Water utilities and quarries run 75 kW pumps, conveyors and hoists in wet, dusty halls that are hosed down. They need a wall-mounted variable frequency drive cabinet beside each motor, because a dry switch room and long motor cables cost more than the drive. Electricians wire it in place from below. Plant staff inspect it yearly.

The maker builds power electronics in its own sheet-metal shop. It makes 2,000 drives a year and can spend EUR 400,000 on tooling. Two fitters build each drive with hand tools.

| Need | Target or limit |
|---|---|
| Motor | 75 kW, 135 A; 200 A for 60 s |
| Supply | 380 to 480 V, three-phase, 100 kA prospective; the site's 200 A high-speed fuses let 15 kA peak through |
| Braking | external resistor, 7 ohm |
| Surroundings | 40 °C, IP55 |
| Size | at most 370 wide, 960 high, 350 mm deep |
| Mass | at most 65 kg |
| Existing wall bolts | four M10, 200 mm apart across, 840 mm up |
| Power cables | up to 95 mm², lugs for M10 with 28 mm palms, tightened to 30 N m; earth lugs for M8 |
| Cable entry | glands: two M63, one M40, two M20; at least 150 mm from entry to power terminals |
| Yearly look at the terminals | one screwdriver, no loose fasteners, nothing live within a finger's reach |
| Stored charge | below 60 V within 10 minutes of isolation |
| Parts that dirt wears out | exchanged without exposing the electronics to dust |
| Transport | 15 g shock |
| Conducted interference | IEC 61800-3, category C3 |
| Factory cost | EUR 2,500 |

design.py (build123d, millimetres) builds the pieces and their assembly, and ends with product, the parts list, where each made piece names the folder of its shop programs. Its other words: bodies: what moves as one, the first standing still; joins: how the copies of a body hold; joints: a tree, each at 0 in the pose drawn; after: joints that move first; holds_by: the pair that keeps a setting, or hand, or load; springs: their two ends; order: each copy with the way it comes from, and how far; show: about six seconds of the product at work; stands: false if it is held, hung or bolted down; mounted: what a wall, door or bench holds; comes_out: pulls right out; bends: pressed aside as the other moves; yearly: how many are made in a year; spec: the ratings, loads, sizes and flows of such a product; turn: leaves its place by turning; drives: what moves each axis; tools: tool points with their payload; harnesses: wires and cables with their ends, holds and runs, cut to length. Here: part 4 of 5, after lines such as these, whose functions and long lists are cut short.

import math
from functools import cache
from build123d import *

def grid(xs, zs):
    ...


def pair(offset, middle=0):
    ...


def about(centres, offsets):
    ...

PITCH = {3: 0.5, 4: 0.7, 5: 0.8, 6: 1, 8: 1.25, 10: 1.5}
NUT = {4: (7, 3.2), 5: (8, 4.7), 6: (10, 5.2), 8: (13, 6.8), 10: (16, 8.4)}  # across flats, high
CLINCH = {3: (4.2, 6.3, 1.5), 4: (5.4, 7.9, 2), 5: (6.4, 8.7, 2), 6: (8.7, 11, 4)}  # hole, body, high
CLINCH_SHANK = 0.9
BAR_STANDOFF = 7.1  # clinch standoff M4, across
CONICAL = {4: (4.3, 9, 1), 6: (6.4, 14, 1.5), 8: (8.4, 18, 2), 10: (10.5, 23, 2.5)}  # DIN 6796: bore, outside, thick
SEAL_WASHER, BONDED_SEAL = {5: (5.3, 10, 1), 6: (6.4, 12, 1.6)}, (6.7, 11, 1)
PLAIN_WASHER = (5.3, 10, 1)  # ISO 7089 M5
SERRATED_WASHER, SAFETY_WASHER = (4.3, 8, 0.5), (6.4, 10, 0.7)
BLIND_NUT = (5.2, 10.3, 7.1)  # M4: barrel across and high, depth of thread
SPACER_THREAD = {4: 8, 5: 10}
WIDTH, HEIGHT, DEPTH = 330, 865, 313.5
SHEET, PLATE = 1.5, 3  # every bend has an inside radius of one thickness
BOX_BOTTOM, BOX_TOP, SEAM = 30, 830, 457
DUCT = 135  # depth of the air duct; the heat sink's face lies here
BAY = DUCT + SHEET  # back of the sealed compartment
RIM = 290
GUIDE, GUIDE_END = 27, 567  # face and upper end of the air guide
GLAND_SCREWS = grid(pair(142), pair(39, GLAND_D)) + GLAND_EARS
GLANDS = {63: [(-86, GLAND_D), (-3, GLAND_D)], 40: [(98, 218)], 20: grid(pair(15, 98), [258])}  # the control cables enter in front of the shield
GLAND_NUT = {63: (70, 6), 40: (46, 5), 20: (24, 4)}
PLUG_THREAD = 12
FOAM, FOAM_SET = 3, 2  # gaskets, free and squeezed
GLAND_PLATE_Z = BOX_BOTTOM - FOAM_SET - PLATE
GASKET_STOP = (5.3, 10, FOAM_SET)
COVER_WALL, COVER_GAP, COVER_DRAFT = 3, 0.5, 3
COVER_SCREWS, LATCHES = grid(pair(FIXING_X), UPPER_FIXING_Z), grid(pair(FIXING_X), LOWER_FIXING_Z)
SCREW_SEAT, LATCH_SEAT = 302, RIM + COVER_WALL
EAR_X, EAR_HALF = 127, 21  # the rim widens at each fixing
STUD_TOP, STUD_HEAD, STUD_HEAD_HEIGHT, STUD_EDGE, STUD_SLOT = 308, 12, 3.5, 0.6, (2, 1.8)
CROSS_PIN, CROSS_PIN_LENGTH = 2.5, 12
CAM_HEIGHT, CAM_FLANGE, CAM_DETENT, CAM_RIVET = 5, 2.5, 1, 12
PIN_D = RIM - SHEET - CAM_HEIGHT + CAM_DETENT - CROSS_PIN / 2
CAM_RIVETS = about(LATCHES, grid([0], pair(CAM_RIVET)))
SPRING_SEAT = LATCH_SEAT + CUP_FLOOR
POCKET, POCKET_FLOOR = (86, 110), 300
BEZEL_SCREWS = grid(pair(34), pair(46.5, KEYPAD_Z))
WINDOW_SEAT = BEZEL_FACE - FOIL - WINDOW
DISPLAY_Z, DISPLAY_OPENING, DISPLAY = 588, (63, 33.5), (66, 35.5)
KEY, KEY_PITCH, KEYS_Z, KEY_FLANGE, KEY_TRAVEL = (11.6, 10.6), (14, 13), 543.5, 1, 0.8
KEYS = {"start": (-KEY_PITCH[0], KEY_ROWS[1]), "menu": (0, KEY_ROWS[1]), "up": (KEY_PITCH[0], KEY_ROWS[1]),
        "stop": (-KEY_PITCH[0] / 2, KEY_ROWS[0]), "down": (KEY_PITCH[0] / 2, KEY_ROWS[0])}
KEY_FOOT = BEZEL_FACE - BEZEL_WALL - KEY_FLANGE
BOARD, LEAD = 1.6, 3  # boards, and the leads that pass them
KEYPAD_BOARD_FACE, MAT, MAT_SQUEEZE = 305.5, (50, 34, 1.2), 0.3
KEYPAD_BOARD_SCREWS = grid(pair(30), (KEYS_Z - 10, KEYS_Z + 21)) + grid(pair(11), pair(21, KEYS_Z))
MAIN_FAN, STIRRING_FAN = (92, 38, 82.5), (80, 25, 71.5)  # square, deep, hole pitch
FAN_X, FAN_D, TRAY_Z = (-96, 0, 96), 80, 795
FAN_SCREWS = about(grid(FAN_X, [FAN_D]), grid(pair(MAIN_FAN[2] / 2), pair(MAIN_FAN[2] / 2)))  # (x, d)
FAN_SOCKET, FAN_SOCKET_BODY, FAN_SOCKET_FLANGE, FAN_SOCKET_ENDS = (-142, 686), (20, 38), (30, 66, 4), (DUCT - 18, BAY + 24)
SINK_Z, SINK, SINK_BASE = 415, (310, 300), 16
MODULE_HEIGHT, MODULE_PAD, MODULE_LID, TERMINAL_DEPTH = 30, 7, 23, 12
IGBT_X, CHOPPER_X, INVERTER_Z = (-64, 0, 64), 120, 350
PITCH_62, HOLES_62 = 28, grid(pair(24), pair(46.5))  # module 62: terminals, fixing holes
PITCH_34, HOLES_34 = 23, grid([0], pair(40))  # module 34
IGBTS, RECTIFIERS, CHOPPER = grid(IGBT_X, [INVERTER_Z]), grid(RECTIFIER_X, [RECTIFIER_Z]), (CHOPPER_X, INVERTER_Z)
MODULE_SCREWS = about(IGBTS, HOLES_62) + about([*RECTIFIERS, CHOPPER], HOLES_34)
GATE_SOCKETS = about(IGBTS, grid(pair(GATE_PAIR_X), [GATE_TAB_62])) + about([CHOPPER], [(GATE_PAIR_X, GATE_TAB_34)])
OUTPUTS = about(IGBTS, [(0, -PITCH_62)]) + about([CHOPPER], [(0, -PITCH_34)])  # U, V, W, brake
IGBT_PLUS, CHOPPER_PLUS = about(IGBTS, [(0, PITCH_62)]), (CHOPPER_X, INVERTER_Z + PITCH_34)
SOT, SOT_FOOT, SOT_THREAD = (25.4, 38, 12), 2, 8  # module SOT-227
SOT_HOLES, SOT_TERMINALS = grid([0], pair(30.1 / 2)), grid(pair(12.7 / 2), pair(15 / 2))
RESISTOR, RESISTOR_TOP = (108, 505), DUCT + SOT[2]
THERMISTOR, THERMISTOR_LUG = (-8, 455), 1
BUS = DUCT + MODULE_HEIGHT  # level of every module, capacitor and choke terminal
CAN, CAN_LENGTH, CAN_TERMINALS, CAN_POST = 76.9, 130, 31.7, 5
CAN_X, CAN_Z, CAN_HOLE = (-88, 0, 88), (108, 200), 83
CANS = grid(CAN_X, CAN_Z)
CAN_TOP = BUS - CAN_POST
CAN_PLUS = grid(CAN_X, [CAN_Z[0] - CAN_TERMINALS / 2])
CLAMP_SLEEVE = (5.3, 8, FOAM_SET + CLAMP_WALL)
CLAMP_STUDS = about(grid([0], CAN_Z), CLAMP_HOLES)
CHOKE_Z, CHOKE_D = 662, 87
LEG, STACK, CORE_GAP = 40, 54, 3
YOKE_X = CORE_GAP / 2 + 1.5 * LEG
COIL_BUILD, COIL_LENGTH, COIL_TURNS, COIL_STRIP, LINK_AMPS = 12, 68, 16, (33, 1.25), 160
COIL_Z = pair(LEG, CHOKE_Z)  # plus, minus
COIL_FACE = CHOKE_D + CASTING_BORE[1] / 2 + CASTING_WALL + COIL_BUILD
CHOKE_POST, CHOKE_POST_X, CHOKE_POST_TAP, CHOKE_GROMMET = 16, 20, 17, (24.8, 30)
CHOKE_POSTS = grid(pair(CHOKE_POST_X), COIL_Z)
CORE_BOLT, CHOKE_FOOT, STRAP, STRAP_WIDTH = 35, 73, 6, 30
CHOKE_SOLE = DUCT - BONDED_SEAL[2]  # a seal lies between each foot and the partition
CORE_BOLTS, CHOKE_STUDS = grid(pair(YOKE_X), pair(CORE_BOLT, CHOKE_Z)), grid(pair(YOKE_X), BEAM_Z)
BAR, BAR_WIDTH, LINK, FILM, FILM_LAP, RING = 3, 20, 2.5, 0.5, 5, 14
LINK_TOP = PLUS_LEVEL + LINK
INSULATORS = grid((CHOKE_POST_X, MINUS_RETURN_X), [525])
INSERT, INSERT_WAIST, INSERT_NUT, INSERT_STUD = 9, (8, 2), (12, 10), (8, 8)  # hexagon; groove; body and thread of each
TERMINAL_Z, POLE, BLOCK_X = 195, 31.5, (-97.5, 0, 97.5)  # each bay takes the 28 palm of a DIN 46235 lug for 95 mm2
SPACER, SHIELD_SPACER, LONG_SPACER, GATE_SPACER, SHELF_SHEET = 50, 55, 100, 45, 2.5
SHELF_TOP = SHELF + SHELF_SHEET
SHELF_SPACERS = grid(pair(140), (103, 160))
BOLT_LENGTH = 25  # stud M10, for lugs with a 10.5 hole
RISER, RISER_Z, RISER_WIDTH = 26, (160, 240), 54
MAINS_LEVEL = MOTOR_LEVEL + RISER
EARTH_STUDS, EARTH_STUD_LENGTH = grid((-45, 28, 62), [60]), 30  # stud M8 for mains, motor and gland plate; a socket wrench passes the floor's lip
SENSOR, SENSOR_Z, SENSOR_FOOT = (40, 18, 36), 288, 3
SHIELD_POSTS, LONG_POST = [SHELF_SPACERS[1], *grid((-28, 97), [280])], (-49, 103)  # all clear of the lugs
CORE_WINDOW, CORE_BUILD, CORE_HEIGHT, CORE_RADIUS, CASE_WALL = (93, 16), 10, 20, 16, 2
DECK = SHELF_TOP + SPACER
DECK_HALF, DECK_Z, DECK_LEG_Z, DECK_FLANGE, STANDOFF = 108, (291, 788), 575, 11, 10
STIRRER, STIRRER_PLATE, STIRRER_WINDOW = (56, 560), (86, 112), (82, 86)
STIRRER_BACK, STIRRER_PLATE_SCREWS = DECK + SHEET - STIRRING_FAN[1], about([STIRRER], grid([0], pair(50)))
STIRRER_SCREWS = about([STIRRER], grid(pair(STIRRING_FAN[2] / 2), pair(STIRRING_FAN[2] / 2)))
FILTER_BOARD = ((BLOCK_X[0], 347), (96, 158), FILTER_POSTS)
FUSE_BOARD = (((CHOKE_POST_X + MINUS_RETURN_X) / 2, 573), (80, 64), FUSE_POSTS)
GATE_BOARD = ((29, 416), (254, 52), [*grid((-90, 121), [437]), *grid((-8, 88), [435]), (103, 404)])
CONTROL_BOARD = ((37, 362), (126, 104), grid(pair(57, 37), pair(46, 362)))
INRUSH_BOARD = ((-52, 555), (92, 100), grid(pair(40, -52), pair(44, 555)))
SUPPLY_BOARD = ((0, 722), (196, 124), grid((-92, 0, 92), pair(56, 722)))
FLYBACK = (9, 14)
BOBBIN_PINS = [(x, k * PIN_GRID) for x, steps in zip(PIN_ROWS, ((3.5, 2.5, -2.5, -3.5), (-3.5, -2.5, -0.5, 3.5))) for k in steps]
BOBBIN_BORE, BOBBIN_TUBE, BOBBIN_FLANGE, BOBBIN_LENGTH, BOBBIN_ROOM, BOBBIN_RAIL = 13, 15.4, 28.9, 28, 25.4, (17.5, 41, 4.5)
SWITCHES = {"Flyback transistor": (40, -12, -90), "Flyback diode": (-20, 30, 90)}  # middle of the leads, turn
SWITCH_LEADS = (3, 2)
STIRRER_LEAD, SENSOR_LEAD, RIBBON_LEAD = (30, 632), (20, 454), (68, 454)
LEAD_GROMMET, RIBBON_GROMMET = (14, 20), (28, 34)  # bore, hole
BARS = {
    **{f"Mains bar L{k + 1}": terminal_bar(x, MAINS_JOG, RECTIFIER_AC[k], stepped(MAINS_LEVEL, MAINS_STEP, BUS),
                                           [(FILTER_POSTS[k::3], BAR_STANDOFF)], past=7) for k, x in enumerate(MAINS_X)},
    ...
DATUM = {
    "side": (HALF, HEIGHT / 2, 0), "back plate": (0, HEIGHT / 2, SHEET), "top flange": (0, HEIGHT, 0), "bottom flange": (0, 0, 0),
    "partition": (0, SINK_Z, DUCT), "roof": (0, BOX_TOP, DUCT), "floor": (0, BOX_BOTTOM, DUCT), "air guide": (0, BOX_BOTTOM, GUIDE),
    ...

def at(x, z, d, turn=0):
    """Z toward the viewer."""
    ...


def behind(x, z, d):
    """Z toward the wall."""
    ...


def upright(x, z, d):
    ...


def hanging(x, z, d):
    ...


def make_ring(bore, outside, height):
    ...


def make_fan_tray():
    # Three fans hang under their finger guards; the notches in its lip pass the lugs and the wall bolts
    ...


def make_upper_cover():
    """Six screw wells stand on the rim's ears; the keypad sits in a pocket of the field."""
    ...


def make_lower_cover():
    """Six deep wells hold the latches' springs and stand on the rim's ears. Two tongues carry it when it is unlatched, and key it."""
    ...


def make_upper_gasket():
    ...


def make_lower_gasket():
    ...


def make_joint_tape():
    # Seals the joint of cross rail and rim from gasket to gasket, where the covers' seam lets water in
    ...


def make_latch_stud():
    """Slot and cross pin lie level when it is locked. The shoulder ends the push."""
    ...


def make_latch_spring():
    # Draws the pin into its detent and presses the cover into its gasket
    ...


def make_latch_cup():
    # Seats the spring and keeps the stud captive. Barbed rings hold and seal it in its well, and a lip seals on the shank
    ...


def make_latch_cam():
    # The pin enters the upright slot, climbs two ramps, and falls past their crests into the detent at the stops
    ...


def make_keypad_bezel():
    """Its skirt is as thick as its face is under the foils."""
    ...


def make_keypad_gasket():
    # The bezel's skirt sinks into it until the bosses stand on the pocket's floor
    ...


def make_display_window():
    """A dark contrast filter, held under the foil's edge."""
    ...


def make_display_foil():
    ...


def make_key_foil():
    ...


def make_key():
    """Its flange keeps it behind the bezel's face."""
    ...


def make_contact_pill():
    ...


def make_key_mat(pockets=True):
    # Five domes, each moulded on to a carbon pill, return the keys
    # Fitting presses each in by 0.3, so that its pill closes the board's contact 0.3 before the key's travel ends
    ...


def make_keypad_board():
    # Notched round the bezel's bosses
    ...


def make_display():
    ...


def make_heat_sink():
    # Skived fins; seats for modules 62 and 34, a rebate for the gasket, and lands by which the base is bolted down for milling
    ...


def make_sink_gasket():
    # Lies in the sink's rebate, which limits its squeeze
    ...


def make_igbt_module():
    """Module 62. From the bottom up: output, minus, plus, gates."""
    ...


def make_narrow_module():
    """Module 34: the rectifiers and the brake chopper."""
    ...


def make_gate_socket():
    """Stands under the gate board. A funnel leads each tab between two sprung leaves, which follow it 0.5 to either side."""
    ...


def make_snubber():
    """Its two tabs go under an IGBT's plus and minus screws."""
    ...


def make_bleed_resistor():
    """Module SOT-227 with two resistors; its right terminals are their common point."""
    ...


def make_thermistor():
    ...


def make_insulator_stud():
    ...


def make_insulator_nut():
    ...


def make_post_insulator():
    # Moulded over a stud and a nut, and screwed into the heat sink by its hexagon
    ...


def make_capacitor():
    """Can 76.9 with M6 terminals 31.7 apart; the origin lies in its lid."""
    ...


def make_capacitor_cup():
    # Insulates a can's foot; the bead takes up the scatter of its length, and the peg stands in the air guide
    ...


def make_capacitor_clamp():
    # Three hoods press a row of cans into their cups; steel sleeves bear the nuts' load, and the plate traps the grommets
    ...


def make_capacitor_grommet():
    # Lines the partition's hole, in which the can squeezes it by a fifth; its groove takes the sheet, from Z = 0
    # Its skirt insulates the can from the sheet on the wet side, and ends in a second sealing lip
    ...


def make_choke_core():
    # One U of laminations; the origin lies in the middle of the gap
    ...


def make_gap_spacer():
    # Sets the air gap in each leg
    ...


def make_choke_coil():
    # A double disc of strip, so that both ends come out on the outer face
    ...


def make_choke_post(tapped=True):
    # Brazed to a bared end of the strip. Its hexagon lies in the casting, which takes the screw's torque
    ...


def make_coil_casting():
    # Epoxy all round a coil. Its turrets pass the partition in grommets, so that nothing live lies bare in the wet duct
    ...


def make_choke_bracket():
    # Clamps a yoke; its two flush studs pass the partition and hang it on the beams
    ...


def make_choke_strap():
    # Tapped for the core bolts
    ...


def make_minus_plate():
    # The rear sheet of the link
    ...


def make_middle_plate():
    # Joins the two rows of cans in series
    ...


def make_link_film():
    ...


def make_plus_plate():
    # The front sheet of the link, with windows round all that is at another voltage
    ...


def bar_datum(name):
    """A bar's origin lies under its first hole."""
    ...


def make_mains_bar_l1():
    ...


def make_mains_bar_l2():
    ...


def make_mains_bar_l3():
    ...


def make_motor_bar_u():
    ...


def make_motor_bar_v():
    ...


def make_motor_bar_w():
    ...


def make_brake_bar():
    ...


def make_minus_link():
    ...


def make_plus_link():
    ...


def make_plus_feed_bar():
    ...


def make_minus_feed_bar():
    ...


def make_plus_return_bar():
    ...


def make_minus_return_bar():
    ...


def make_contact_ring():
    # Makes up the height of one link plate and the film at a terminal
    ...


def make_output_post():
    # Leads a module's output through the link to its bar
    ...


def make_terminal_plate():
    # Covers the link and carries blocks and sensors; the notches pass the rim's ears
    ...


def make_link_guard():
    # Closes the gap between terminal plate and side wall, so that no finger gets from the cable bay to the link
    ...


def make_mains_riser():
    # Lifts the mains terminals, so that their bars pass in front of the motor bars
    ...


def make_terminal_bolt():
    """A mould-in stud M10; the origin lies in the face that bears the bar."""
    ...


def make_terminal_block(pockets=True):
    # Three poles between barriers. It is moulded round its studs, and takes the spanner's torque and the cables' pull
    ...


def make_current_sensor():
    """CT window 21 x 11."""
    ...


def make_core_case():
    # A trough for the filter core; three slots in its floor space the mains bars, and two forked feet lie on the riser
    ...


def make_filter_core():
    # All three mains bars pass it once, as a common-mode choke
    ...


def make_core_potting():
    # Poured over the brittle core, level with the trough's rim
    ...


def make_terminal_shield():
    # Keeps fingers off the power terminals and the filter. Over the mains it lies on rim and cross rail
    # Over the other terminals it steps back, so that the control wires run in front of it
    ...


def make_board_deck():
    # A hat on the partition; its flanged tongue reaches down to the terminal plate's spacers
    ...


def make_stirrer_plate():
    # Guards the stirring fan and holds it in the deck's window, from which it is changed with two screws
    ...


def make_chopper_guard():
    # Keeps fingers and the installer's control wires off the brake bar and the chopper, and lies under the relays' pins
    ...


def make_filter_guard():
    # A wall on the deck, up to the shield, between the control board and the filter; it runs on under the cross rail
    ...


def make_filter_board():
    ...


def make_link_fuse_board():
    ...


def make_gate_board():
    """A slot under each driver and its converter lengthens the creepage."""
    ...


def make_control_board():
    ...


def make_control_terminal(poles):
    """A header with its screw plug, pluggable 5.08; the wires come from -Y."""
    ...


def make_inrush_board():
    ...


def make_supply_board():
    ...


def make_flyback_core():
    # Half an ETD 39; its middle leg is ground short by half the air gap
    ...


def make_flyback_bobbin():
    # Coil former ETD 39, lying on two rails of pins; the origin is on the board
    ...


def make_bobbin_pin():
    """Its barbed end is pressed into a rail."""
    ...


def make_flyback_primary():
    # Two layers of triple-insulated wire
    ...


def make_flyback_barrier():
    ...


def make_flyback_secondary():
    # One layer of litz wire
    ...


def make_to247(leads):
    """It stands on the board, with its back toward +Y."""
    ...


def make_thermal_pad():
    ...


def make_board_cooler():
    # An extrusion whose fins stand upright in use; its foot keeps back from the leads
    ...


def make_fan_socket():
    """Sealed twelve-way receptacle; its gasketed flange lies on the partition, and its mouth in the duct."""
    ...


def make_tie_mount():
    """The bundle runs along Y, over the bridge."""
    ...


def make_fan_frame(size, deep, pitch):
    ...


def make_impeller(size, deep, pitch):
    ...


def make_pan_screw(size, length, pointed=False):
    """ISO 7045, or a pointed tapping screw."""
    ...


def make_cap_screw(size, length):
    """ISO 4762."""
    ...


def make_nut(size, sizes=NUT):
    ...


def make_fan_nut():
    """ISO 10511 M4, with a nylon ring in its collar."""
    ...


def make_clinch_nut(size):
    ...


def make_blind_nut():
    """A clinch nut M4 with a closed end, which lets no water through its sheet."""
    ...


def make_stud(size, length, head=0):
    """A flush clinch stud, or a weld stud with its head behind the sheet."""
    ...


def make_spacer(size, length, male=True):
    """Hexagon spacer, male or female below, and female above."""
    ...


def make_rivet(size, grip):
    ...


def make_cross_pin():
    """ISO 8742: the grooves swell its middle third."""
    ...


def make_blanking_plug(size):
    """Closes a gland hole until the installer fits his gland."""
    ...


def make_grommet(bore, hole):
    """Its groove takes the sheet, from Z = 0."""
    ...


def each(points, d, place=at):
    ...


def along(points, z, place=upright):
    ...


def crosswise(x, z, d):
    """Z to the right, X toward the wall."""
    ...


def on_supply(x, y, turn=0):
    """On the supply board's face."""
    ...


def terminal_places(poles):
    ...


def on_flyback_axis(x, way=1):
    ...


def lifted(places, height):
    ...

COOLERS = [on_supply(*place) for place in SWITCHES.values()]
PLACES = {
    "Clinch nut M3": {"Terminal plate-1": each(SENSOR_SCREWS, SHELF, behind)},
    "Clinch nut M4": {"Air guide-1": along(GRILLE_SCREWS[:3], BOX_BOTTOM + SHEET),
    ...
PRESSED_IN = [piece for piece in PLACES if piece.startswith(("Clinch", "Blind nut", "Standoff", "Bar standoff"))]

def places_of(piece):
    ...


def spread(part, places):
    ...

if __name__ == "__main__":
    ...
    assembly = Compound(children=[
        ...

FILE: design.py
        *spread(make_ring(*GASKET_STOP), along(GLAND_SCREWS, GLAND_PLATE_Z + PLATE)),  # Gasket stop
        *spread(make_ring(*SEAL_WASHER[5]), along(GLAND_SCREWS, GLAND_PLATE_Z, hanging)),  # Gland plate washer
        *spread(make_blanking_plug(63), along(GLANDS[63], GLAND_PLATE_Z, hanging)),  # Blanking plug M63
        *spread(make_blanking_plug(40), along(GLANDS[40], GLAND_PLATE_Z, hanging)),  # Blanking plug M40
        *spread(make_blanking_plug(20), along(GLANDS[20], GLAND_PLATE_Z, hanging)),  # Blanking plug M20
        *spread(make_nut(63, GLAND_NUT), along(GLANDS[63], GLAND_PLATE_Z + PLATE)),  # Lock nut M63
        *spread(make_nut(40, GLAND_NUT), along(GLANDS[40], GLAND_PLATE_Z + PLATE)),  # Lock nut M40
        *spread(make_nut(20, GLAND_NUT), along(GLANDS[20], GLAND_PLATE_Z + PLATE)),  # Lock nut M20

        at(*DATUM["upper cover"]) * make_upper_cover(),  # Upper cover-1
        at(*DATUM["lower cover"]) * make_lower_cover(),  # Lower cover-1
        at(*DATUM["upper cover"]) * make_upper_gasket(),  # Upper gasket-1
        at(*DATUM["lower cover"]) * make_lower_gasket(),  # Lower gasket-1
        *spread(make_joint_tape(), each(grid(pair(EAR_X), [SEAM]), RIM)),  # Joint tape
        *spread(make_pan_screw(6, 20), each(COVER_SCREWS, SCREW_SEAT + SEAL_WASHER[6][2])),  # Cover screw
        *spread(make_ring(*SEAL_WASHER[6]), each(COVER_SCREWS, SCREW_SEAT)),  # Sealing washer
        *spread(make_latch_cup(), each(LATCHES, LATCH_SEAT)),  # Latch cup
        *spread(make_latch_stud(), each(LATCHES, STUD_TOP)),  # Latch stud
        *spread(make_latch_spring(), each(LATCHES, SPRING_SEAT)),  # Latch spring
        *spread(make_cross_pin(), each(about(LATCHES, [(-CROSS_PIN_LENGTH / 2, 0)]), PIN_D, crosswise)),  # Cross pin

        *spread(make_latch_cam(), each(LATCHES, RIM - SHEET)),  # Latch cam
        *spread(make_rivet(3, SHEET + CAM_FLANGE), each(CAM_RIVETS, RIM)),  # Cam rivet

        at(*DATUM["bezel"]) * make_keypad_bezel(),  # Keypad bezel-1
        at(*DATUM["bezel"]) * make_keypad_gasket(),  # Keypad gasket-1
        at(0, DISPLAY_Z, WINDOW_SEAT) * make_display_window(),  # Display window-1
        at(*DATUM["key foil"]) * make_key_foil(),  # Key foil-1
        at(*DATUM["display foil"]) * make_display_foil(),  # Display foil-1
        at(*KEYS["start"], KEY_FOOT) * make_key(),  # Start key-1
        at(*KEYS["stop"], KEY_FOOT) * make_key(),  # Stop key-1
        *spread(make_key(), each([KEYS["menu"], KEYS["up"], KEYS["down"]], KEY_FOOT)),  # Key
        at(*DATUM["key mat"]) * make_key_mat(),  # Key mat-1
        *spread(make_contact_pill(), each(KEYS.values(), KEYPAD_BOARD_FACE + KEY_TRAVEL)),  # Contact pill
        at(*DATUM["keypad board"]) * make_keypad_board(),  # Keypad board-1
        at(0, DISPLAY_Z, KEYPAD_BOARD_FACE) * make_display(),  # Display-1

        at(*DATUM["fan tray"]) * make_fan_tray(),  # Fan tray-1
        *spread(make_fan_frame(*MAIN_FAN), along(grid(FAN_X, [FAN_D]), TRAY_Z)),  # Main fan
        *spread(make_impeller(*MAIN_FAN), along(grid(FAN_X, [FAN_D]), TRAY_Z)),  # Main impeller
        *spread(make_pan_screw(4, 45), along(FAN_SCREWS, TRAY_Z + SHEET)),  # Main fan screw
        at(*DATUM["stirrer plate"]) * make_stirrer_plate(),  # Stirrer plate-1
        behind(*STIRRER, STIRRER_BACK) * make_fan_frame(*STIRRING_FAN),  # Stirring fan-1
        behind(*STIRRER, STIRRER_BACK) * make_impeller(*STIRRING_FAN),  # Stirring impeller-1
        *spread(make_pan_screw(4, 35), each(STIRRER_SCREWS, DECK + 2 * SHEET)),  # Stirring fan screw

        at(*DATUM["sink"]) * make_heat_sink(),  # Heat sink-1
        at(0, SINK_Z, DUCT - FOAM_SET) * make_sink_gasket(),  # Sink gasket-1
        *spread(make_igbt_module(), each(IGBTS, DUCT)),  # IGBT module
        *spread(make_narrow_module(), each(RECTIFIERS, DUCT)),  # Rectifier module
        at(*CHOPPER, DUCT) * make_narrow_module(),  # Brake chopper-1
        *spread(make_ring(*SAFETY_WASHER), each(MODULE_SCREWS, DUCT + MODULE_PAD)),  # Module washer
        *spread(make_cap_screw(6, 16), each(MODULE_SCREWS, DUCT + MODULE_PAD + SAFETY_WASHER[2])),  # Module screw
        *spread(make_snubber(), each(about(IGBTS, [(0, PITCH_62 / 2)]), LINK_TOP)),  # Snubber
        at(*RESISTOR, DUCT) * make_bleed_resistor(),  # Bleed resistor-1
        at(*THERMISTOR, DUCT) * make_thermistor(),  # Thermistor-1
        *spread(make_post_insulator(), each(INSULATORS, DUCT)),  # Post insulator
        *spread(make_insulator_stud(), each(INSULATORS, DUCT)),  # Insulator stud
        *spread(make_insulator_nut(), each(INSULATORS, BUS - INSERT_NUT[0])),  # Insulator nut

        *spread(make_capacitor(), each(CANS, CAN_TOP)),  # Capacitor
        *spread(make_capacitor_cup(), each(CANS, GUIDE)),  # Capacitor cup
        *spread(make_capacitor_grommet(), each(CANS, DUCT)),  # Capacitor grommet
        *spread(make_capacitor_clamp(), each(grid([0], CAN_Z), BAY)),  # Capacitor clamp
        *spread(make_ring(*CLAMP_SLEEVE), each(CLAMP_STUDS, BAY)),  # Clamp sleeve

        *spread(make_choke_core(), [at(0, CHOKE_Z, CHOKE_D, turn) for turn in (180, 0)]),  # Choke core
        *spread(make_gap_spacer(), each(grid([-CORE_GAP / 2], COIL_Z), CHOKE_D, crosswise)),  # Gap spacer
        *spread(make_coil_casting(), each(grid([0], COIL_Z), CHOKE_D)),  # Coil casting
        *spread(make_choke_coil(), each(grid([-COIL_LENGTH / 2], COIL_Z), CHOKE_D, crosswise)),  # Choke coil
        *spread(make_choke_post(), each(CHOKE_POSTS, COIL_FACE)),  # Choke post
        *spread(make_choke_bracket(), each(grid(pair(YOKE_X), [CHOKE_Z]), CHOKE_D + STACK / 2)),  # Choke bracket
        *spread(make_choke_strap(), each(grid(pair(YOKE_X), [CHOKE_Z]), CHOKE_D - STACK / 2 - STRAP)),  # Choke strap
        *spread(make_cap_screw(6, 65), lifted(PLACES["Conical washer M6"]["core"], CONICAL[6][2])),  # Core bolt
        *spread(make_grommet(*CHOKE_GROMMET), each(CHOKE_POSTS, DUCT)),  # Choke grommet
        *spread(make_ring(*BONDED_SEAL), each(CHOKE_STUDS, CHOKE_SOLE)),  # Bonded seal

        at(*DATUM["minus plate"]) * make_minus_plate(),  # Minus plate-1
        at(*DATUM["middle plate"]) * make_middle_plate(),  # Middle plate-1
        at(*DATUM["film"]) * make_link_film(),  # Link film-1
        at(*DATUM["plus plate"]) * make_plus_plate(),  # Plus plate-1
        *spread(make_contact_ring(), each([*CAN_PLUS, *IGBT_PLUS, CHOPPER_PLUS], BUS) + each(IGBTS, BUS + LINK)),  # Contact ring
        *spread(make_output_post(), each(OUTPUTS, BUS)),  # Output post
        at(*bar_datum("Mains bar L1")) * make_mains_bar_l1(),  # Mains bar L1-1
        at(*bar_datum("Mains bar L2")) * make_mains_bar_l2(),  # Mains bar L2-1
        at(*bar_datum("Mains bar L3")) * make_mains_bar_l3(),  # Mains bar L3-1
        at(*bar_datum("Plus feed bar")) * make_plus_feed_bar(),  # Plus feed bar-1
        at(*bar_datum("Minus feed bar")) * make_minus_feed_bar(),  # Minus feed bar-1
        at(*bar_datum("Plus return bar")) * make_plus_return_bar(),  # Plus return bar-1
        at(*bar_datum("Minus return bar")) * make_minus_return_bar(),  # Minus return bar-1
        at(*bar_datum("Motor bar U")) * make_motor_bar_u(),  # Motor bar U-1
        at(*bar_datum("Motor bar V")) * make_motor_bar_v(),  # Motor bar V-1
        at(*bar_datum("Motor bar W")) * make_motor_bar_w(),  # Motor bar W-1
        at(*bar_datum("Minus link")) * make_minus_link(),  # Minus link-1
        at(*bar_datum("Plus link")) * make_plus_link(),  # Plus link-1
        at(*bar_datum("Brake bar")) * make_brake_bar(),  # Brake bar-1

        at(*DATUM["terminal plate"]) * make_terminal_plate(),  # Terminal plate-1
        *spread(make_link_guard(), [at(*DATUM["link guard"]) * Rotation(0, turn, 0) for turn in (180, 0)]),  # Link guard
        at(*DATUM["riser"]) * make_mains_riser(),  # Mains riser-1
        *spread(make_terminal_block(), [at(BLOCK_X[0], TERMINAL_Z, SHELF_TOP + RISER), *each(grid(BLOCK_X[1:], [TERMINAL_Z]), SHELF_TOP)]),  # Terminal block
        *spread(make_terminal_bolt(), places_of("Terminal bolt")),  # Terminal bolt
        *spread(make_current_sensor(), each(grid(IGBT_X, [SENSOR_Z]), SHELF_TOP)),  # Current sensor
        upright(*DATUM["core case"]) * make_core_case(),  # Core case-1
        upright(*DATUM["core case"]) * Location((0, 0, CASE_WALL)) * make_filter_core(),  # Filter core-1
        upright(*DATUM["core case"]) * make_core_potting(),  # Core potting-1
        at(*DATUM["shield"]) * make_terminal_shield(),  # Terminal shield-1
        *spread(make_spacer(5, SHIELD_SPACER), each(SHIELD_POSTS, SHELF_TOP)),  # Shield spacer
        at(*LONG_POST, RIM - LONG_SPACER) * make_spacer(5, LONG_SPACER),  # Long spacer-1

        at(*DATUM["deck"]) * make_board_deck(),  # Board deck-1
        at(*DATUM["guard"]) * make_chopper_guard(),  # Chopper guard-1
        at(*DATUM["filter guard"]) * make_filter_guard(),  # Filter guard-1
        at(*FILTER_BOARD[0], MAINS_LEVEL + STANDOFF) * make_filter_board(),  # Filter board-1
        at(*FUSE_BOARD[0], BUS + STANDOFF) * make_link_fuse_board(),  # Link fuse board-1
        at(*GATE_BOARD[0], DUCT + GATE_SPACER) * make_gate_board(),  # Gate board-1
        at(*CONTROL_BOARD[0], DECK + STANDOFF) * make_control_board(),  # Control board-1
        at(*INRUSH_BOARD[0], DECK + STANDOFF) * make_inrush_board(),  # Inrush board-1
        at(*SUPPLY_BOARD[0], DECK + STANDOFF) * make_supply_board(),  # Supply board-1
        *spread(make_gate_socket(), each(GATE_SOCKETS, DUCT + GATE_SPACER)),  # Gate socket
        *spread(make_spacer(4, GATE_SPACER), each(GATE_BOARD[2], DUCT)),  # Gate spacer
        *spread(make_control_terminal(7), terminal_places(7)),  # Control terminal long
        *spread(make_control_terminal(3), terminal_places(3)),  # Control terminal short

        on_supply(*FLYBACK) * make_flyback_bobbin(),  # Flyback bobbin-1
        *spread(make_bobbin_pin(), [on_supply(*pin) for pin in about([FLYBACK], BOBBIN_PINS)]),  # Bobbin pin
        on_flyback_axis(-BOBBIN_ROOM / 2) * make_flyback_primary(),  # Flyback primary-1
        on_flyback_axis(-BOBBIN_ROOM / 2) * make_flyback_barrier(),  # Flyback barrier-1
        on_flyback_axis(-BOBBIN_ROOM / 2) * make_flyback_secondary(),  # Flyback secondary-1
        *spread(make_flyback_core(), [on_flyback_axis(0, way) for way in pair(1)]),  # Flyback core
        COOLERS[0] * make_to247(SWITCH_LEADS[0]),  # Flyback transistor-1
        COOLERS[1] * make_to247(SWITCH_LEADS[1]),  # Flyback diode-1
        *spread(make_thermal_pad(), COOLERS),  # Thermal pad
        *spread(make_board_cooler(), COOLERS),  # Board cooler

        at(*FAN_SOCKET, BAY) * make_fan_socket(),  # Fan socket-1
        *spread(make_grommet(*LEAD_GROMMET), each([STIRRER_LEAD, SENSOR_LEAD], DECK)),  # Lead grommet
        at(*RIBBON_LEAD, DECK) * make_grommet(*RIBBON_GROMMET),  # Ribbon grommet-1
        *spread(make_tie_mount(), places_of("Tie mount")),  # Tie mount

        *spread(make_spacer(5, SPACER), places_of("Spacer")),  # Spacer
        *spread(make_spacer(5, SPACER, male=False), each(SHELF_SPACERS, BAY)),  # Partition spacer
        *spread(make_ring(3, CLINCH[3][0], STANDOFF), places_of("Standoff")),  # Standoff
        *spread(make_ring(4, BAR_STANDOFF, STANDOFF), places_of("Bar standoff")),  # Bar standoff
        *spread(make_clinch_nut(3), places_of("Clinch nut M3")),  # Clinch nut M3
        *spread(make_clinch_nut(4), places_of("Clinch nut M4")),  # Clinch nut M4
        *spread(make_clinch_nut(5), places_of("Clinch nut M5")),  # Clinch nut M5
        *spread(make_clinch_nut(6), places_of("Clinch nut M6")),  # Clinch nut M6
        *spread(make_blind_nut(), places_of("Blind nut M4")),  # Blind nut M4
        *spread(make_stud(4, 12), places_of("Clinch stud M4")),  # Clinch stud M4
        *spread(make_stud(5, 12), places_of("Clinch stud M5")),  # Clinch stud M5
        *spread(make_stud(6, 15), places_of("Clinch stud M6")),  # Clinch stud M6
        *spread(make_stud(6, 20), places_of("Clinch stud M6 long")),  # Clinch stud M6 long
        *spread(make_stud(8, 20), places_of("Clinch stud M8")),  # Clinch stud M8
        *spread(make_pan_screw(3, 8), places_of("Screw M3x8")),  # Screw M3x8
        *spread(make_pan_screw(3, 10), places_of("Screw M3x10")),  # Screw M3x10
        *spread(make_pan_screw(4, 8), places_of("Screw M4x8")),  # Screw M4x8
        *spread(make_pan_screw(5, 12), places_of("Screw M5x12")),  # Screw M5x12
        *spread(make_pan_screw(6, 12), places_of("Screw M6x12")),  # Screw M6x12
        *spread(make_pan_screw(6, 16), places_of("Screw M6x16")),  # Screw M6x16
        *spread(make_cap_screw(6, 55), places_of("Output screw")),  # Output screw
        *spread(make_cap_screw(8, 20), places_of("Choke post screw")),  # Choke post screw
        *spread(make_pan_screw(3.5, 13, True), places_of("Block screw")),  # Block screw
        *spread(make_pan_screw(2.9, 13, True), each(BEZEL_SCREWS, POCKET_FLOOR - COVER_WALL, behind)),  # Bezel screw
        *spread(make_pan_screw(2.2, 6.5, True), each(KEYPAD_BOARD_SCREWS, KEYPAD_BOARD_FACE - BOARD, behind)),  # Keypad board screw
        *spread(make_ring(*CONICAL[4]), places_of("Conical washer M4")),  # Conical washer M4
        *spread(make_ring(*CONICAL[6]), places_of("Conical washer M6")),  # Conical washer M6
        *spread(make_ring(*CONICAL[8]), places_of("Conical washer M8")),  # Conical washer M8
        *spread(make_ring(*CONICAL[10]), places_of("Conical washer M10")),  # Conical washer M10
        *spread(make_ring(*SERRATED_WASHER), places_of("Serrated washer")),  # Serrated washer
        *spread(make_ring(*PLAIN_WASHER), places_of("Plain washer")),  # Plain washer
        *spread(make_fan_nut(), places_of("Fan nut")),  # Fan nut
        *spread(make_nut(4), places_of("Nut M4")),  # Nut M4
        *spread(make_nut(5), places_of("Nut M5")),  # Nut M5
        *spread(make_nut(6), places_of("Nut M6")),  # Nut M6
        *spread(make_nut(8), places_of("Nut M8")),  # Nut M8
        *spread(make_nut(10), places_of("Nut M10")),  # Nut M10
    ])


# ---- The product

OUT, IN, UP, DOWN, LEFT, RIGHT = [0, -1, 0], [0, 1, 0], [0, 0, 1], [0, 0, -1], [-1, 0, 0], [1, 0, 0]
BLACK, GREY = "#1b1b1f paint", "#d8dad9 plastic"
KEY_COPIES = {"start": "Start key-1", "stop": "Stop key-1", "menu": "Key-1", "up": "Key-2", "down": "Key-3"}
SIX, THREE, TWO = range(1, 7), range(1, 4), range(1, 3)


def point(x, z, d):
    return [x, -d, z]


def run(piece, last, first=1):
    return [f"{piece}-{k}" for k in range(first, last + 1)]


def used(piece, *uses):
    """The copies of a repeated piece that serve these uses."""
    served = [use for use, places in PLACES[piece].items() for _ in places]
    return [f"{piece}-{k}" for k, use in enumerate(served, 1) if use in uses]


def made(names, material, finish, **more):
    return {name: {"folder": name.lower().replace(" ", "_"), "material": material, "finish": finish, **more} for name in names}


def unit(name, material, finish, grams, threads=()):
    return {"bought": name, "material": material, "finish": finish, "grams": grams, **({"threads": threads} if threads else {})}


def thread(size, points, span, male=False):
    return [{"male": male, "d": size, "pitch": PITCH.get(size, 1.5), "from": [*p, span[0]], "to": [*p, span[1]]} for p in points]


def module_threads(pitch):
    return thread(6, grid([0], (-pitch, 0, pitch)), (MODULE_HEIGHT, MODULE_HEIGHT - TERMINAL_DEPTH))


def spacer(size, length, grams, male=True):
    deep = SPACER_THREAD[size]
    return unit(f"hexagon spacer M{size} x {length}, {'male' if male else 'female'}-female", "steel", "zinc steel", grams,
                thread(size, [(0, 0)], (0, -deep if male else deep + 2), male) + thread(size, [(0, 0)], (length, length - deep - 2)))


def put(copies, way=OUT, travel=200):
    return {"put": [copies] if isinstance(copies, str) else copies, "from": way, "travel": travel}


def led(copies, *moves):
    """Put in along several moves (x, z, d), given from its place outward."""
    return {"put": [copies] if isinstance(copies, str) else copies, "path": [point(*move) for move in moves]}


def past_ears(copies, lift, x=0, z=0):
    return led(copies, (0, 0, lift), (x, z, 0), (0, 0, 200))


def group(name, first, *steps):
    return {"group": name, "steps": [{"put": [first]}, *steps]}


def pressed_into(sheet):
    return [copy for piece in PRESSED_IN for copy in used(piece, sheet)]


def fitted(name, sheet, way=IN, *steps):
    """A sheet with its clinch parts."""
    return group(name, sheet, put(pressed_into(sheet), way, 16), *steps)


def bolted(fastener, size, *uses):
    return [put(used(f"Conical washer M{size}", *uses)), put(used(fastener, *uses))]


def earthed(use, way, travel):
    return [put(used(piece, use), way, travel) for piece in ("Serrated washer", "Screw M4x8")]


pieces = {
    # No powder reaches the duct's laps or the pocket behind the air guide, so the sheets that form them are zinc coated
    **made(["Back plate", "Left side", "Right side", "Top flange", "Bottom flange", "Air guide", "Fan ledge"], "galvanised steel DX51D", BLACK),
    **made(["Partition", "Choke beam", "Roof", "Floor", "Earth rail", "Rail seat", "Cross rail", "Inlet grille", "Fan tray"], "steel DC01", BLACK),
    **made(["Top lug"], "mild steel S235", BLACK),
    **made(["Gland plate", "Terminal plate", "Mains riser", "Board deck", "Stirrer plate", "Choke bracket"], "galvanised steel DX51D", "zinc steel"),
    **made(["Choke strap"], "mild steel S235", "zinc steel"),
    **made(["Upper cover", "Lower cover", "Keypad bezel"], "PC-ABS V0", GREY),
    # The foam is closed-cell EPDM. The covers' is ASTM D1056 2A0, 15 kPa at 25% at most: the lower one takes 210 N of the latches' 245 N
    **made(["Upper gasket", "Lower gasket", "Keypad gasket", "Gland gasket", "Sink gasket"], "foam", "black rubber"),
    **made(["Latch stud", "Latch spring"], "stainless steel 304", "stainless steel"),
    **made(["Latch cup"], "TPU", "black rubber"),
    **made(["Latch cam"], "zinc", "zinc"),
    **made(["Key"], "PC-ABS V0", "#cdd1d0 plastic"),
    **made(["Start key"], "PC-ABS V0", "#27a06a plastic", folder="key"),
    **made(["Stop key"], "PC-ABS V0", "#d9505a plastic", folder="key"),
    **made(["Key foil"], "polyester film", "#bcc5c3 plastic"),
    **made(["Display foil"], "polyester film", "#c3cbca plastic"),
    **made(["Joint tape"], "polyester film", "black plastic"),
    **made(["Key mat"], "silicone", "grey rubber"),
    **made(["Display window"], "PC", "#06141f plastic"),
    **made(["Terminal shield", "Chopper guard", "Filter guard", "Link guard"], "PC V0", "clear"),
    **made(["Heat sink", "Board cooler"], "aluminium 6063-T6", "aluminium"),
    **made(["Gap spacer"], "G10 laminate", "#a9b36b plastic"),
    **made(["Post insulator"], "BMC", "#9c3526 plastic"),
    **made(["Core potting"], "cast polyurethane", "black plastic"),
    **made(["Capacitor cup", "Capacitor grommet"], "rubber EPDM", "black rubber"),
    **made(["Capacitor clamp"], "PC-ABS V0", "dark grey plastic"),
    **made(["Terminal block", "Core case", "Flyback bobbin"], "PBT-GF30 V0", "dark grey plastic"),
    **made(["Choke core"], "electrical steel M400-50A", "steel"),
    **made(["Coil casting"], "cast epoxy", "#7a3522 plastic"),
    **made(["Flyback barrier"], "insulation winding", "#e2d6b0 plastic"),
    **made(["Choke coil", "Flyback primary", "Flyback secondary"], "copper winding", "copper"),
    **made(["Flyback core"], "ceramic ferrite MnZn", "#303236 plastic"),
    **made(["Filter core"], "nanocrystalline iron ribbon", "steel"),
    **made([*BARS, "Minus plate", "Middle plate", "Plus plate", "Contact ring", "Output post"], "copper ETP", "tin"),
    **made(["Choke post"], "copper ETP", "silver"),  # tin would not bear the brazing
    **made(["Link film"], "polyester film", "white plastic"),
    **made(["Filter board", "Link fuse board", "Gate board", "Control board", "Inrush board", "Supply board", "Keypad board"], "FR4", "green plastic"),

    "IGBT module": unit("IGBT half-bridge module 62 mm, 1200 V 400 A, paste applied, loss 310 W", "plastic", "#e6e2d6 plastic", 340, module_threads(PITCH_62)),
    "Rectifier module": unit("thyristor/diode module 34 mm, 1600 V 160 A, paste applied, loss 115 W", "plastic", "#e6e2d6 plastic", 165, module_threads(PITCH_34)),
    "Brake chopper": unit("IGBT chopper module 34 mm, 1200 V 150 A, paste applied", "plastic", "#e6e2d6 plastic", 160, module_threads(PITCH_34)),
    "Capacitor": unit("electrolytic capacitor 4700 uF 450 V, can 76.9 x 130", "aluminium", "#1d2f66 plastic", 780,
                      thread(6, grid([0], pair(CAN_TERMINALS / 2)), (CAN_POST, CAN_POST - TERMINAL_DEPTH))),
    "Snubber": unit("film snubber capacitor 1 uF 1250 V with tabs", "plastic", "#b8322a plastic", 50),
    "Bleed resistor": unit("thick-film resistor SOT-227, 2 x 8.2 kohm 200 W, paste applied", "plastic", "black plastic", 28,
                           thread(4, SOT_TERMINALS, (SOT[2], SOT[2] - SOT_THREAD))),
    "Thermistor": unit("NTC thermistor 10 kohm in an M4 ring lug", "brass", "tin", 2),
    "Current sensor": unit("Hall current sensor 300 A, 5 V, window 21 x 11", "plastic", "#2456a6 plastic", 60),
    "Gate socket": unit("raised board socket for two 2.8 tabs, with floating contacts", "plastic", "black plastic", 2),
    "Display": unit("OLED display module 128 x 64, 3.3 V 0.3 W", "glass", "#06141f plastic", 22),
    "Main fan": unit("axial fan 92 x 38 with brushless motor, IP55, 24 V 16 W", "plastic", "black plastic", 170),
    "Main impeller": unit("axial fan 92 x 38 with brushless motor, IP55, 24 V 16 W", "plastic", "black plastic", 80),
    "Stirring fan": unit("axial fan 80 x 25 with brushless motor, 24 V 2.4 W", "plastic", "black plastic", 60),
    "Stirring impeller": unit("axial fan 80 x 25 with brushless motor, 24 V 2.4 W", "plastic", "black plastic", 30),
    "Choke grommet": unit("sealing grommet EPDM, hole 30, for 25 to 26", "rubber EPDM", "black rubber", 4),
    **{f"{name} grommet": unit(f"open grommet EPDM, hole {hole}, bore {bore}", "rubber EPDM", "black rubber", grams)
       for name, (bore, hole), grams in (("Lead", LEAD_GROMMET, 2.5), ("Ribbon", RIBBON_GROMMET, 4.5))},
    **{f"Control terminal {name}": unit(f"pluggable terminal block 5.08, {poles}-way, 250 V 12 A: header and coded screw plug", "plastic", "#3c9a55 plastic", 2 * poles)
       for name, poles in (("long", 7), ("short", 3))},
    "Fan socket": unit("sealed flange receptacle Deutsch DT, 12-way, IP67, with gasket", "plastic", "grey plastic", 32),
    "Tie mount": unit("self-adhesive cable tie mount 19 x 19", "PA6", "white plastic", 1),
    "Flyback transistor": unit("SiC MOSFET TO-247, 1700 V 5 A, loss 2.5 W", "plastic", "black plastic", 6),
    "Flyback diode": unit("ultrafast diode TO-247, 200 V 30 A, loss 3.5 W", "plastic", "black plastic", 6),
    "Thermal pad": unit("insulating thermal pad for TO-247, 0.3 thick, 6 kV", "silicone", "grey rubber", 0.4),
    "Bobbin pin": unit("barbed terminal pin 1 x 6, tinned", "brass", "tin", 0.05),
    **{f"Blanking plug M{size}": unit(f"blanking plug M{size} x 1.5, IP68", "PA6", "black plastic", grams, thread(size, [(0, 0)], (0, -PLUG_THREAD), True))
       for size, grams in ((63, 25), (40, 13), (20, 4))},
    **{f"Lock nut M{size}": unit(f"gland lock nut M{size} x 1.5", "brass", "nickel", grams, thread(size, [(0, 0)], (0, GLAND_NUT[size][1])))
       for size, grams in ((63, 56), (40, 24), (20, 6))},
    "Insulator stud": unit("mould-in stud insert M6 x 8, hexagon 9", "brass", "brass", 6, thread(6, [(0, 0)], (0, -INSERT_STUD[1]), True)),
    "Insulator nut": unit("mould-in blind insert M6 x 12, hexagon 9", "brass", "brass", 4.5, thread(6, [(0, 0)], (INSERT_NUT[0], INSERT_NUT[0] - INSERT_NUT[1]))),
    "Terminal bolt": unit("mould-in stud insert M10 x 25, hexagon 19, class 8.8", "steel", "zinc steel", 45, thread(10, [(0, 0)], (0, -BOLT_LENGTH), True)),
    "Contact pill": unit("conductive carbon pill 3 x 0.5, 100 ohm", "silicone", "black rubber", 0.005),
    "Blind nut M4": unit("self-clinching blind nut M4, closed end", "steel", "zinc steel", 1.5,
                         thread(4, [(0, 0)], (-CLINCH_SHANK, BLIND_NUT[2] - CLINCH_SHANK))),
    "Serrated washer": unit("serrated lock washer DIN 6798 A for M4", "spring steel", "zinc steel", 0.1),
    "Module washer": unit("ribbed safety washer for M6, 6.4 x 10 x 0.7", "spring steel", "zinc steel", 0.2),
    "Gasket stop": unit("spacer ring 5.3 x 10 x 2", "stainless steel", "stainless steel", 0.9),
    "Clamp sleeve": unit("compression limiter 5.3 x 8 x 4.5", "steel", "zinc steel", 1),
    "Bonded seal": unit("self-centring bonded sealing washer for M6, 6.7 x 11 x 1", "steel", "zinc steel", 0.4),
    "Cross pin": unit("grooved pin ISO 8742, 2.5 x 12", "stainless steel", "stainless steel", 0.5),
    "Earth stud": unit("projection weld stud M8 x 30, plated", "steel", "copper", 14, thread(8, [(0, 0)], (SHEET, EARTH_STUD_LENGTH), True)),
    **{f"Conical washer M{size}": unit(f"conical spring washer DIN 6796 for M{size}", "spring steel", "zinc steel", grams)
       for size, grams in ((4, 0.4), (6, 1.4), (8, 3.1), (10, 6.5))},
    "Spacer": spacer(5, SPACER, 21), "Partition spacer": spacer(5, SPACER, 18, male=False),
    "Shield spacer": spacer(5, SHIELD_SPACER, 23), "Long spacer": spacer(5, LONG_SPACER, 43), "Gate spacer": spacer(4, GATE_SPACER, 15),
    **{f"Clinch nut M{size}": {"bought": f"CLINCH M{size}"} for size in CLINCH},
    **{f"Nut M{size}": {"bought": f"ISO4032 M{size}"} for size in NUT},
    **{f"Screw {size}": {"bought": f"ISO7045 {size}"} for size in ("M3x8", "M3x10", "M4x8", "M5x12", "M6x12", "M6x16")},
    **{name: {"bought": standard} for name, standard in {
        "Clinch stud M4": "STUD M4x12", "Clinch stud M5": "STUD M5x12", "Clinch stud M6": "STUD M6x15", "Clinch stud M6 long": "STUD M6x20",
        "Clinch stud M8": "STUD M8x20", "Standoff": "STANDOFF M3x10", "Bar standoff": "STANDOFF M4x10", "Sealing washer": "NYLON M6",
        "Gland plate washer": "NYLON M5", "Cam rivet": "RIVET 3x4", "Main fan screw": "ISO7045 M4x45", "Stirring fan screw": "ISO7045 M4x35",
        "Fan nut": "ISO10511 M4", "Plain washer": "ISO7089 M5", "Block screw": "TAPPING 3.5x13",
        "Bezel screw": "TAPPING 2.9x13", "Keypad board screw": "TAPPING 2.2x6.5"}.items()},
    **{name: {"bought": f"ISO4762 {size}", "finish": "zinc steel"}
       for name, size in {"Module screw": "M6x16", "Output screw": "M6x55", "Core bolt": "M6x65", "Choke post screw": "M8x20"}.items()},
    "Cover screw": {"bought": "ISO7045 M6x20", "finish": "blackened steel"},
}

SIDES = ("Left side-1", "Right side-1")
DECK_GROMMETS = [*run("Lead grommet", 2), "Ribbon grommet-1"]
TERMINAL_COPIES = run("Control terminal long", 2) + run("Control terminal short", 3)
FLYBACK_WINDINGS = ("Flyback primary-1", "Flyback barrier-1", "Flyback secondary-1")

joins = [
    # Spot welds in the laps
    *[[copy, "Back plate-1", "weld"] for copy in (*SIDES, "Top flange-1", "Bottom flange-1", "Air guide-1", *run("Top lug", 2))],
    *[["Air guide-1", side, "weld"] for side in SIDES],
    *[[f"Fan ledge-{k}", side, "weld"] for k, side in zip(TWO, SIDES)], *[[seat, "Cross rail-1", "weld"] for seat in run("Rail seat", 2)],
    ["Earth rail-1", "Floor-1", "weld"], *[[stud, "Earth rail-1", "weld"] for stud in run("Earth stud", 3)],
    # Spot welded along its floor, and TIG welded at both ends to the partition's flanges
    *[[beam, "Partition-1", "weld"] for beam in run("Choke beam", 2)],
    # Tight TIG seams round the sealed compartment; the sides' zinc is ground back along them, and the powder covers them
    *[[copy, side, "weld"] for copy in ("Partition-1", "Roof-1", "Floor-1") for side in SIDES],
    ["Roof-1", "Partition-1", "weld"], ["Floor-1", "Partition-1", "weld"],
    # Clinch parts, grooved pins and barbed cups
    *[[copy, sheet, "press"] for piece in PRESSED_IN for sheet in PLACES[piece] for copy in used(piece, sheet)],
    *[[f"Cross pin-{k}", f"Latch stud-{k}", "press"] for k in SIX], *[[cup, "Lower cover-1", "press"] for cup in run("Latch cup", 6)],
    # Self-adhesive gaskets, window, foils, tape and tie mounts
    *[[f"{cover} gasket-1", f"{cover} cover-1", "glue"] for cover in ("Upper", "Lower")],
    *[[f"Joint tape-{k}", land, "glue"] for k, side in zip(TWO, SIDES) for land in (side, "Cross rail-1")],
    ["Sink gasket-1", "Heat sink-1", "glue"], ["Gland gasket-1", "Gland plate-1", "glue"], ["Keypad gasket-1", "Upper cover-1", "glue"],
    *[[copy, "Keypad bezel-1", "glue"] for copy in ("Display window-1", "Display foil-1", "Key foil-1")],
    *[[mount, sheet, "glue"] for sheet in PLACES["Tie mount"] for mount in used("Tie mount", sheet)],
    *[[f"Choke post-{k}", f"Choke coil-{(k + 1) // 2}", "solder"] for k in range(1, 5)],
    *[[f"Coil casting-{k}", insert, "overmould"] for k in TWO for insert in (f"Choke coil-{k}", *run("Choke post", 2 * k, 2 * k - 1))],
    *[[f"{piece}-{k}", core, "glue"] for piece in ("Coil casting", "Gap spacer") for k in TWO for core in run("Choke core", 2)],
    # Soft solder keeps the link's rings in place until their screws clamp them; the film's hot-melt faces bond the plates
    *[[ring, "Plus plate-1", "solder"] for ring in run("Contact ring", 7)], *[[ring, "Minus plate-1", "solder"] for ring in run("Contact ring", 10, 8)],
    *[["Link film-1", f"{plate} plate-1", "glue"] for plate in ("Minus", "Middle", "Plus")],
    ["Filter core-1", "Core case-1", "glue"], ["Core potting-1", "Core case-1", "glue"],  # the potting is the glue
    *[[f"Post insulator-{k}", f"Insulator {insert}-{k}", "overmould"] for k in TWO for insert in ("stud", "nut")],
    *[[f"Terminal block-{k}", bolt, "overmould"] for k in THREE for bolt in run("Terminal bolt", 3 * k, 3 * k - 2)],
    *[["Key mat-1", pill, "overmould"] for pill in run("Contact pill", len(KEYS))],
    *[[socket, "Gate board-1", "solder"] for socket in run("Gate socket", len(GATE_SOCKETS))],
    *[[terminal, "Control board-1", "solder"] for terminal in TERMINAL_COPIES], ["Display-1", "Keypad board-1", "solder"],
    # The grommets' rubber lips are squeezed through their holes and spring out behind them
    *[[grommet, "Partition-1", "snap"] for grommet in run("Choke grommet", 4) + run("Capacitor grommet", 6)],
    *[[grommet, "Board deck-1", "snap"] for grommet in DECK_GROMMETS],
    *[[inner, outer, "glue"] for inner, outer in zip(("Flyback bobbin-1", *FLYBACK_WINDINGS), FLYBACK_WINDINGS)],
    ["Flyback core-1", "Flyback core-2", "glue"], *[[core, "Flyback bobbin-1", "glue"] for core in run("Flyback core", 2)],
    *[[pin, other, how] for pin in run("Bobbin pin", len(BOBBIN_PINS)) for other, how in (("Flyback bobbin-1", "press"), ("Supply board-1", "solder"))],
    *[[f"{switch}-1", "Supply board-1", "solder"] for switch in SWITCHES],
]

order = [
    # Chassis; it is powder coated once the floor is in, with its threads and earth faces masked
    {"put": ["Back plate-1"]}, put(run("Top lug", 2), OUT, 30), put(["Top flange-1", "Bottom flange-1"], IN, 20),
    fitted("left ledge", "Fan ledge-1", DOWN),
    fitted("left side", "Left side-1", IN, put("@left ledge", RIGHT, 60)), led("@left side", (0, 0, -1), (-80, 0, 0)),
    fitted("right ledge", "Fan ledge-2", DOWN),
    fitted("right side", "Right side-1", IN, put("@right ledge", LEFT, 60)), led("@right side", (0, 0, -1), (80, 0, 0)),
    fitted("air guide", "Air guide-1", UP), put("@air guide", DOWN, HEIGHT),
    fitted("partition", "Partition-1", IN, put(run("Choke beam", 2), OUT, 30)), put("@partition", DOWN, HEIGHT), led("Roof-1", (0, 50, 50)),
    group("earth rail", "Earth rail-1", put(run("Earth stud", 3), IN, 40)),
    fitted("floor", "Floor-1", UP, put("@earth rail", UP, 40)), put("@floor", DOWN, 80),
    past_ears(run("Latch cam", 6)[::2], -2, x=30), past_ears(run("Latch cam", 6)[1::2], -2, x=-30), put(run("Cam rivet", 12), OUT, 20),

    # Choke, down the duct from above
    *[group(f"{pole} coil", f"Choke coil-{k}", put(run("Choke post", 2 * k, 2 * k - 1), OUT, 40), {"put": [f"Coil casting-{k}"], "in_place": "poured"})
      for k, pole in zip(TWO, ("plus", "minus"))],
    fitted("left bracket", "Choke bracket-1"), fitted("right bracket", "Choke bracket-2"),
    group("choke", "Choke core-1", put("@plus coil", RIGHT, 60), put("@minus coil", RIGHT, 60), put(run("Gap spacer", 2), RIGHT, 60),
          put("Choke core-2", RIGHT, 60), put(run("Choke strap", 2), IN, 30), put("@left bracket", OUT, 60), put("@right bracket", OUT, 60),
          put(used("Conical washer M6", "core"), OUT, 30), put(run("Core bolt", 4), OUT, 80), put(run("Bonded seal", 4), OUT, 40)),
    led("@choke", (0, 0, DUCT - BUS - 1), (0, 320, 0)), *bolted("Nut M6", 6, "choke"),
    put(run("Choke grommet", 4)), past_ears("Fan socket-1", 30, x=30), past_ears(used("Nut M4", "fan socket"), 30, x=30),
    past_ears(used("Tie mount", "Partition-1"), 30, x=-40),
    *[led(used("Tie mount", side), (-x, 0, 0), (0, 0, 200)) for side, x in zip(SIDES, pair(40))],

    # Heat sink, up the duct from below
    group("sink", "Heat sink-1", put("Sink gasket-1", OUT, 20)), led("@sink", (0, 0, -2.5), (0, -600, 0)),
    put(used("Screw M5x12", "sink")), put(used("Spacer", "terminal plate")), put(run("Partition spacer", len(SHELF_SPACERS))),
    put(run("IGBT module", 3)), past_ears(run("Rectifier module", 3), 40, x=20), past_ears("Brake chopper-1", 40, x=-20),
    *[put(run(piece, len(MODULE_SCREWS))) for piece in ("Module washer", "Module screw")],
    put("Bleed resistor-1"), put(used("Screw M4x8", "resistor")), *bolted("Screw M4x8", 4, "resistor leads"),
    put("Thermistor-1"), put(used("Screw M4x8", "thermistor")),
    *[group(f"insulator {k}", f"Insulator stud-{k}", put(f"Insulator nut-{k}", OUT, 20), put(f"Post insulator-{k}", OUT, 40)) for k in TWO],
    put("@insulator 1"), put("@insulator 2"), put(run("Gate spacer", len(GATE_BOARD[2]))),

    # Capacitors
    put(run("Capacitor cup", 6), OUT, 150),
    past_ears(run("Capacitor grommet", 3), 25, z=45), past_ears(run("Capacitor grommet", 6, 4), 25, z=-45), put(run("Capacitor", 6), OUT, 115),
    past_ears("Capacitor clamp-1", 35, z=45), past_ears("Capacitor clamp-2", 35, z=-45),
    put(run("Clamp sleeve", len(CLAMP_STUDS))), put(used("Plain washer", "clamps")), put(used("Nut M5", "clamps")),

    # DC bars, link and gate board
    past_ears(["Plus feed bar-1", "Minus feed bar-1"], 30, x=20), *bolted("Screw M6x12", 6, "rectifier DC"),
    fitted("plus return", "Plus return bar-1"), put("@plus return"),
    fitted("plus plate", "Plus plate-1", IN, put(run("Contact ring", 7), IN, 20)),
    fitted("middle plate", "Middle plate-1"),
    fitted("link", "Minus plate-1", IN, put(run("Contact ring", 10, 8), OUT, 20), put("Link film-1", OUT, 30),
           put("@middle plate", IN, 20), put("@plus plate", OUT, 30)),
    put("@link"), *bolted("Screw M6x12", 6, "link minus"), put(run("Snubber", 3)), *bolted("Screw M6x16", 6, "link plus", "snubbers"),
    fitted("minus return", "Minus return bar-1"), put("@minus return"),
    *bolted("Nut M6", 6, "tails"), *bolted("Screw M6x12", 6, "insulators"), *bolted("Choke post screw", 8, "choke posts"),
    put("Link fuse board-1"), *bolted("Screw M4x8", 4, "fuse board"), *bolted("Nut M4", 4, "middle tap"),
    group("gate board", "Gate board-1", put(run("Gate socket", len(GATE_SOCKETS)), IN, 30)),
    past_ears("@gate board", 50, x=-15, z=-60), put(used("Screw M4x8", "gate board")), put(run("Output post", 4)),

    # Terminals and bars
    *[group(f"block {k}", f"Terminal block-{k}", put(run("Terminal bolt", 3 * k, 3 * k - 2), OUT, 50)) for k in THREE],
    fitted("riser", "Mains riser-1", IN, put("@block 1", OUT, 30), put(used("Block screw", "mains block"), IN, 40)),
    fitted("terminal plate", "Terminal plate-1", IN, put("@riser", OUT, 40), put(used("Screw M4x8", "riser"), OUT, 80),
           put("@block 2", OUT, 80), put("@block 3", OUT, 80), put(used("Block screw", "motor blocks"), IN, 30)),
    put("@terminal plate"), put(used("Screw M5x12", "terminal plate")), *bolted("Nut M4", 4, "filter earth"),
    *[past_ears(f"Link guard-{k}", 35, x=-x) for k, x in zip(TWO, pair(40))], put(used("Screw M4x8", "link guards")),
    *[past_ears(used(piece, use), 40, z=20) for piece, use in (("Nut M8", "earth studs"), ("Conical washer M8", "earth lugs"), ("Nut M8", "earth lugs"))],
    put(["Minus link-1", "Plus link-1"]), *bolted("Nut M6", 6, "DC links"), past_ears("Brake bar-1", 40, x=-20),
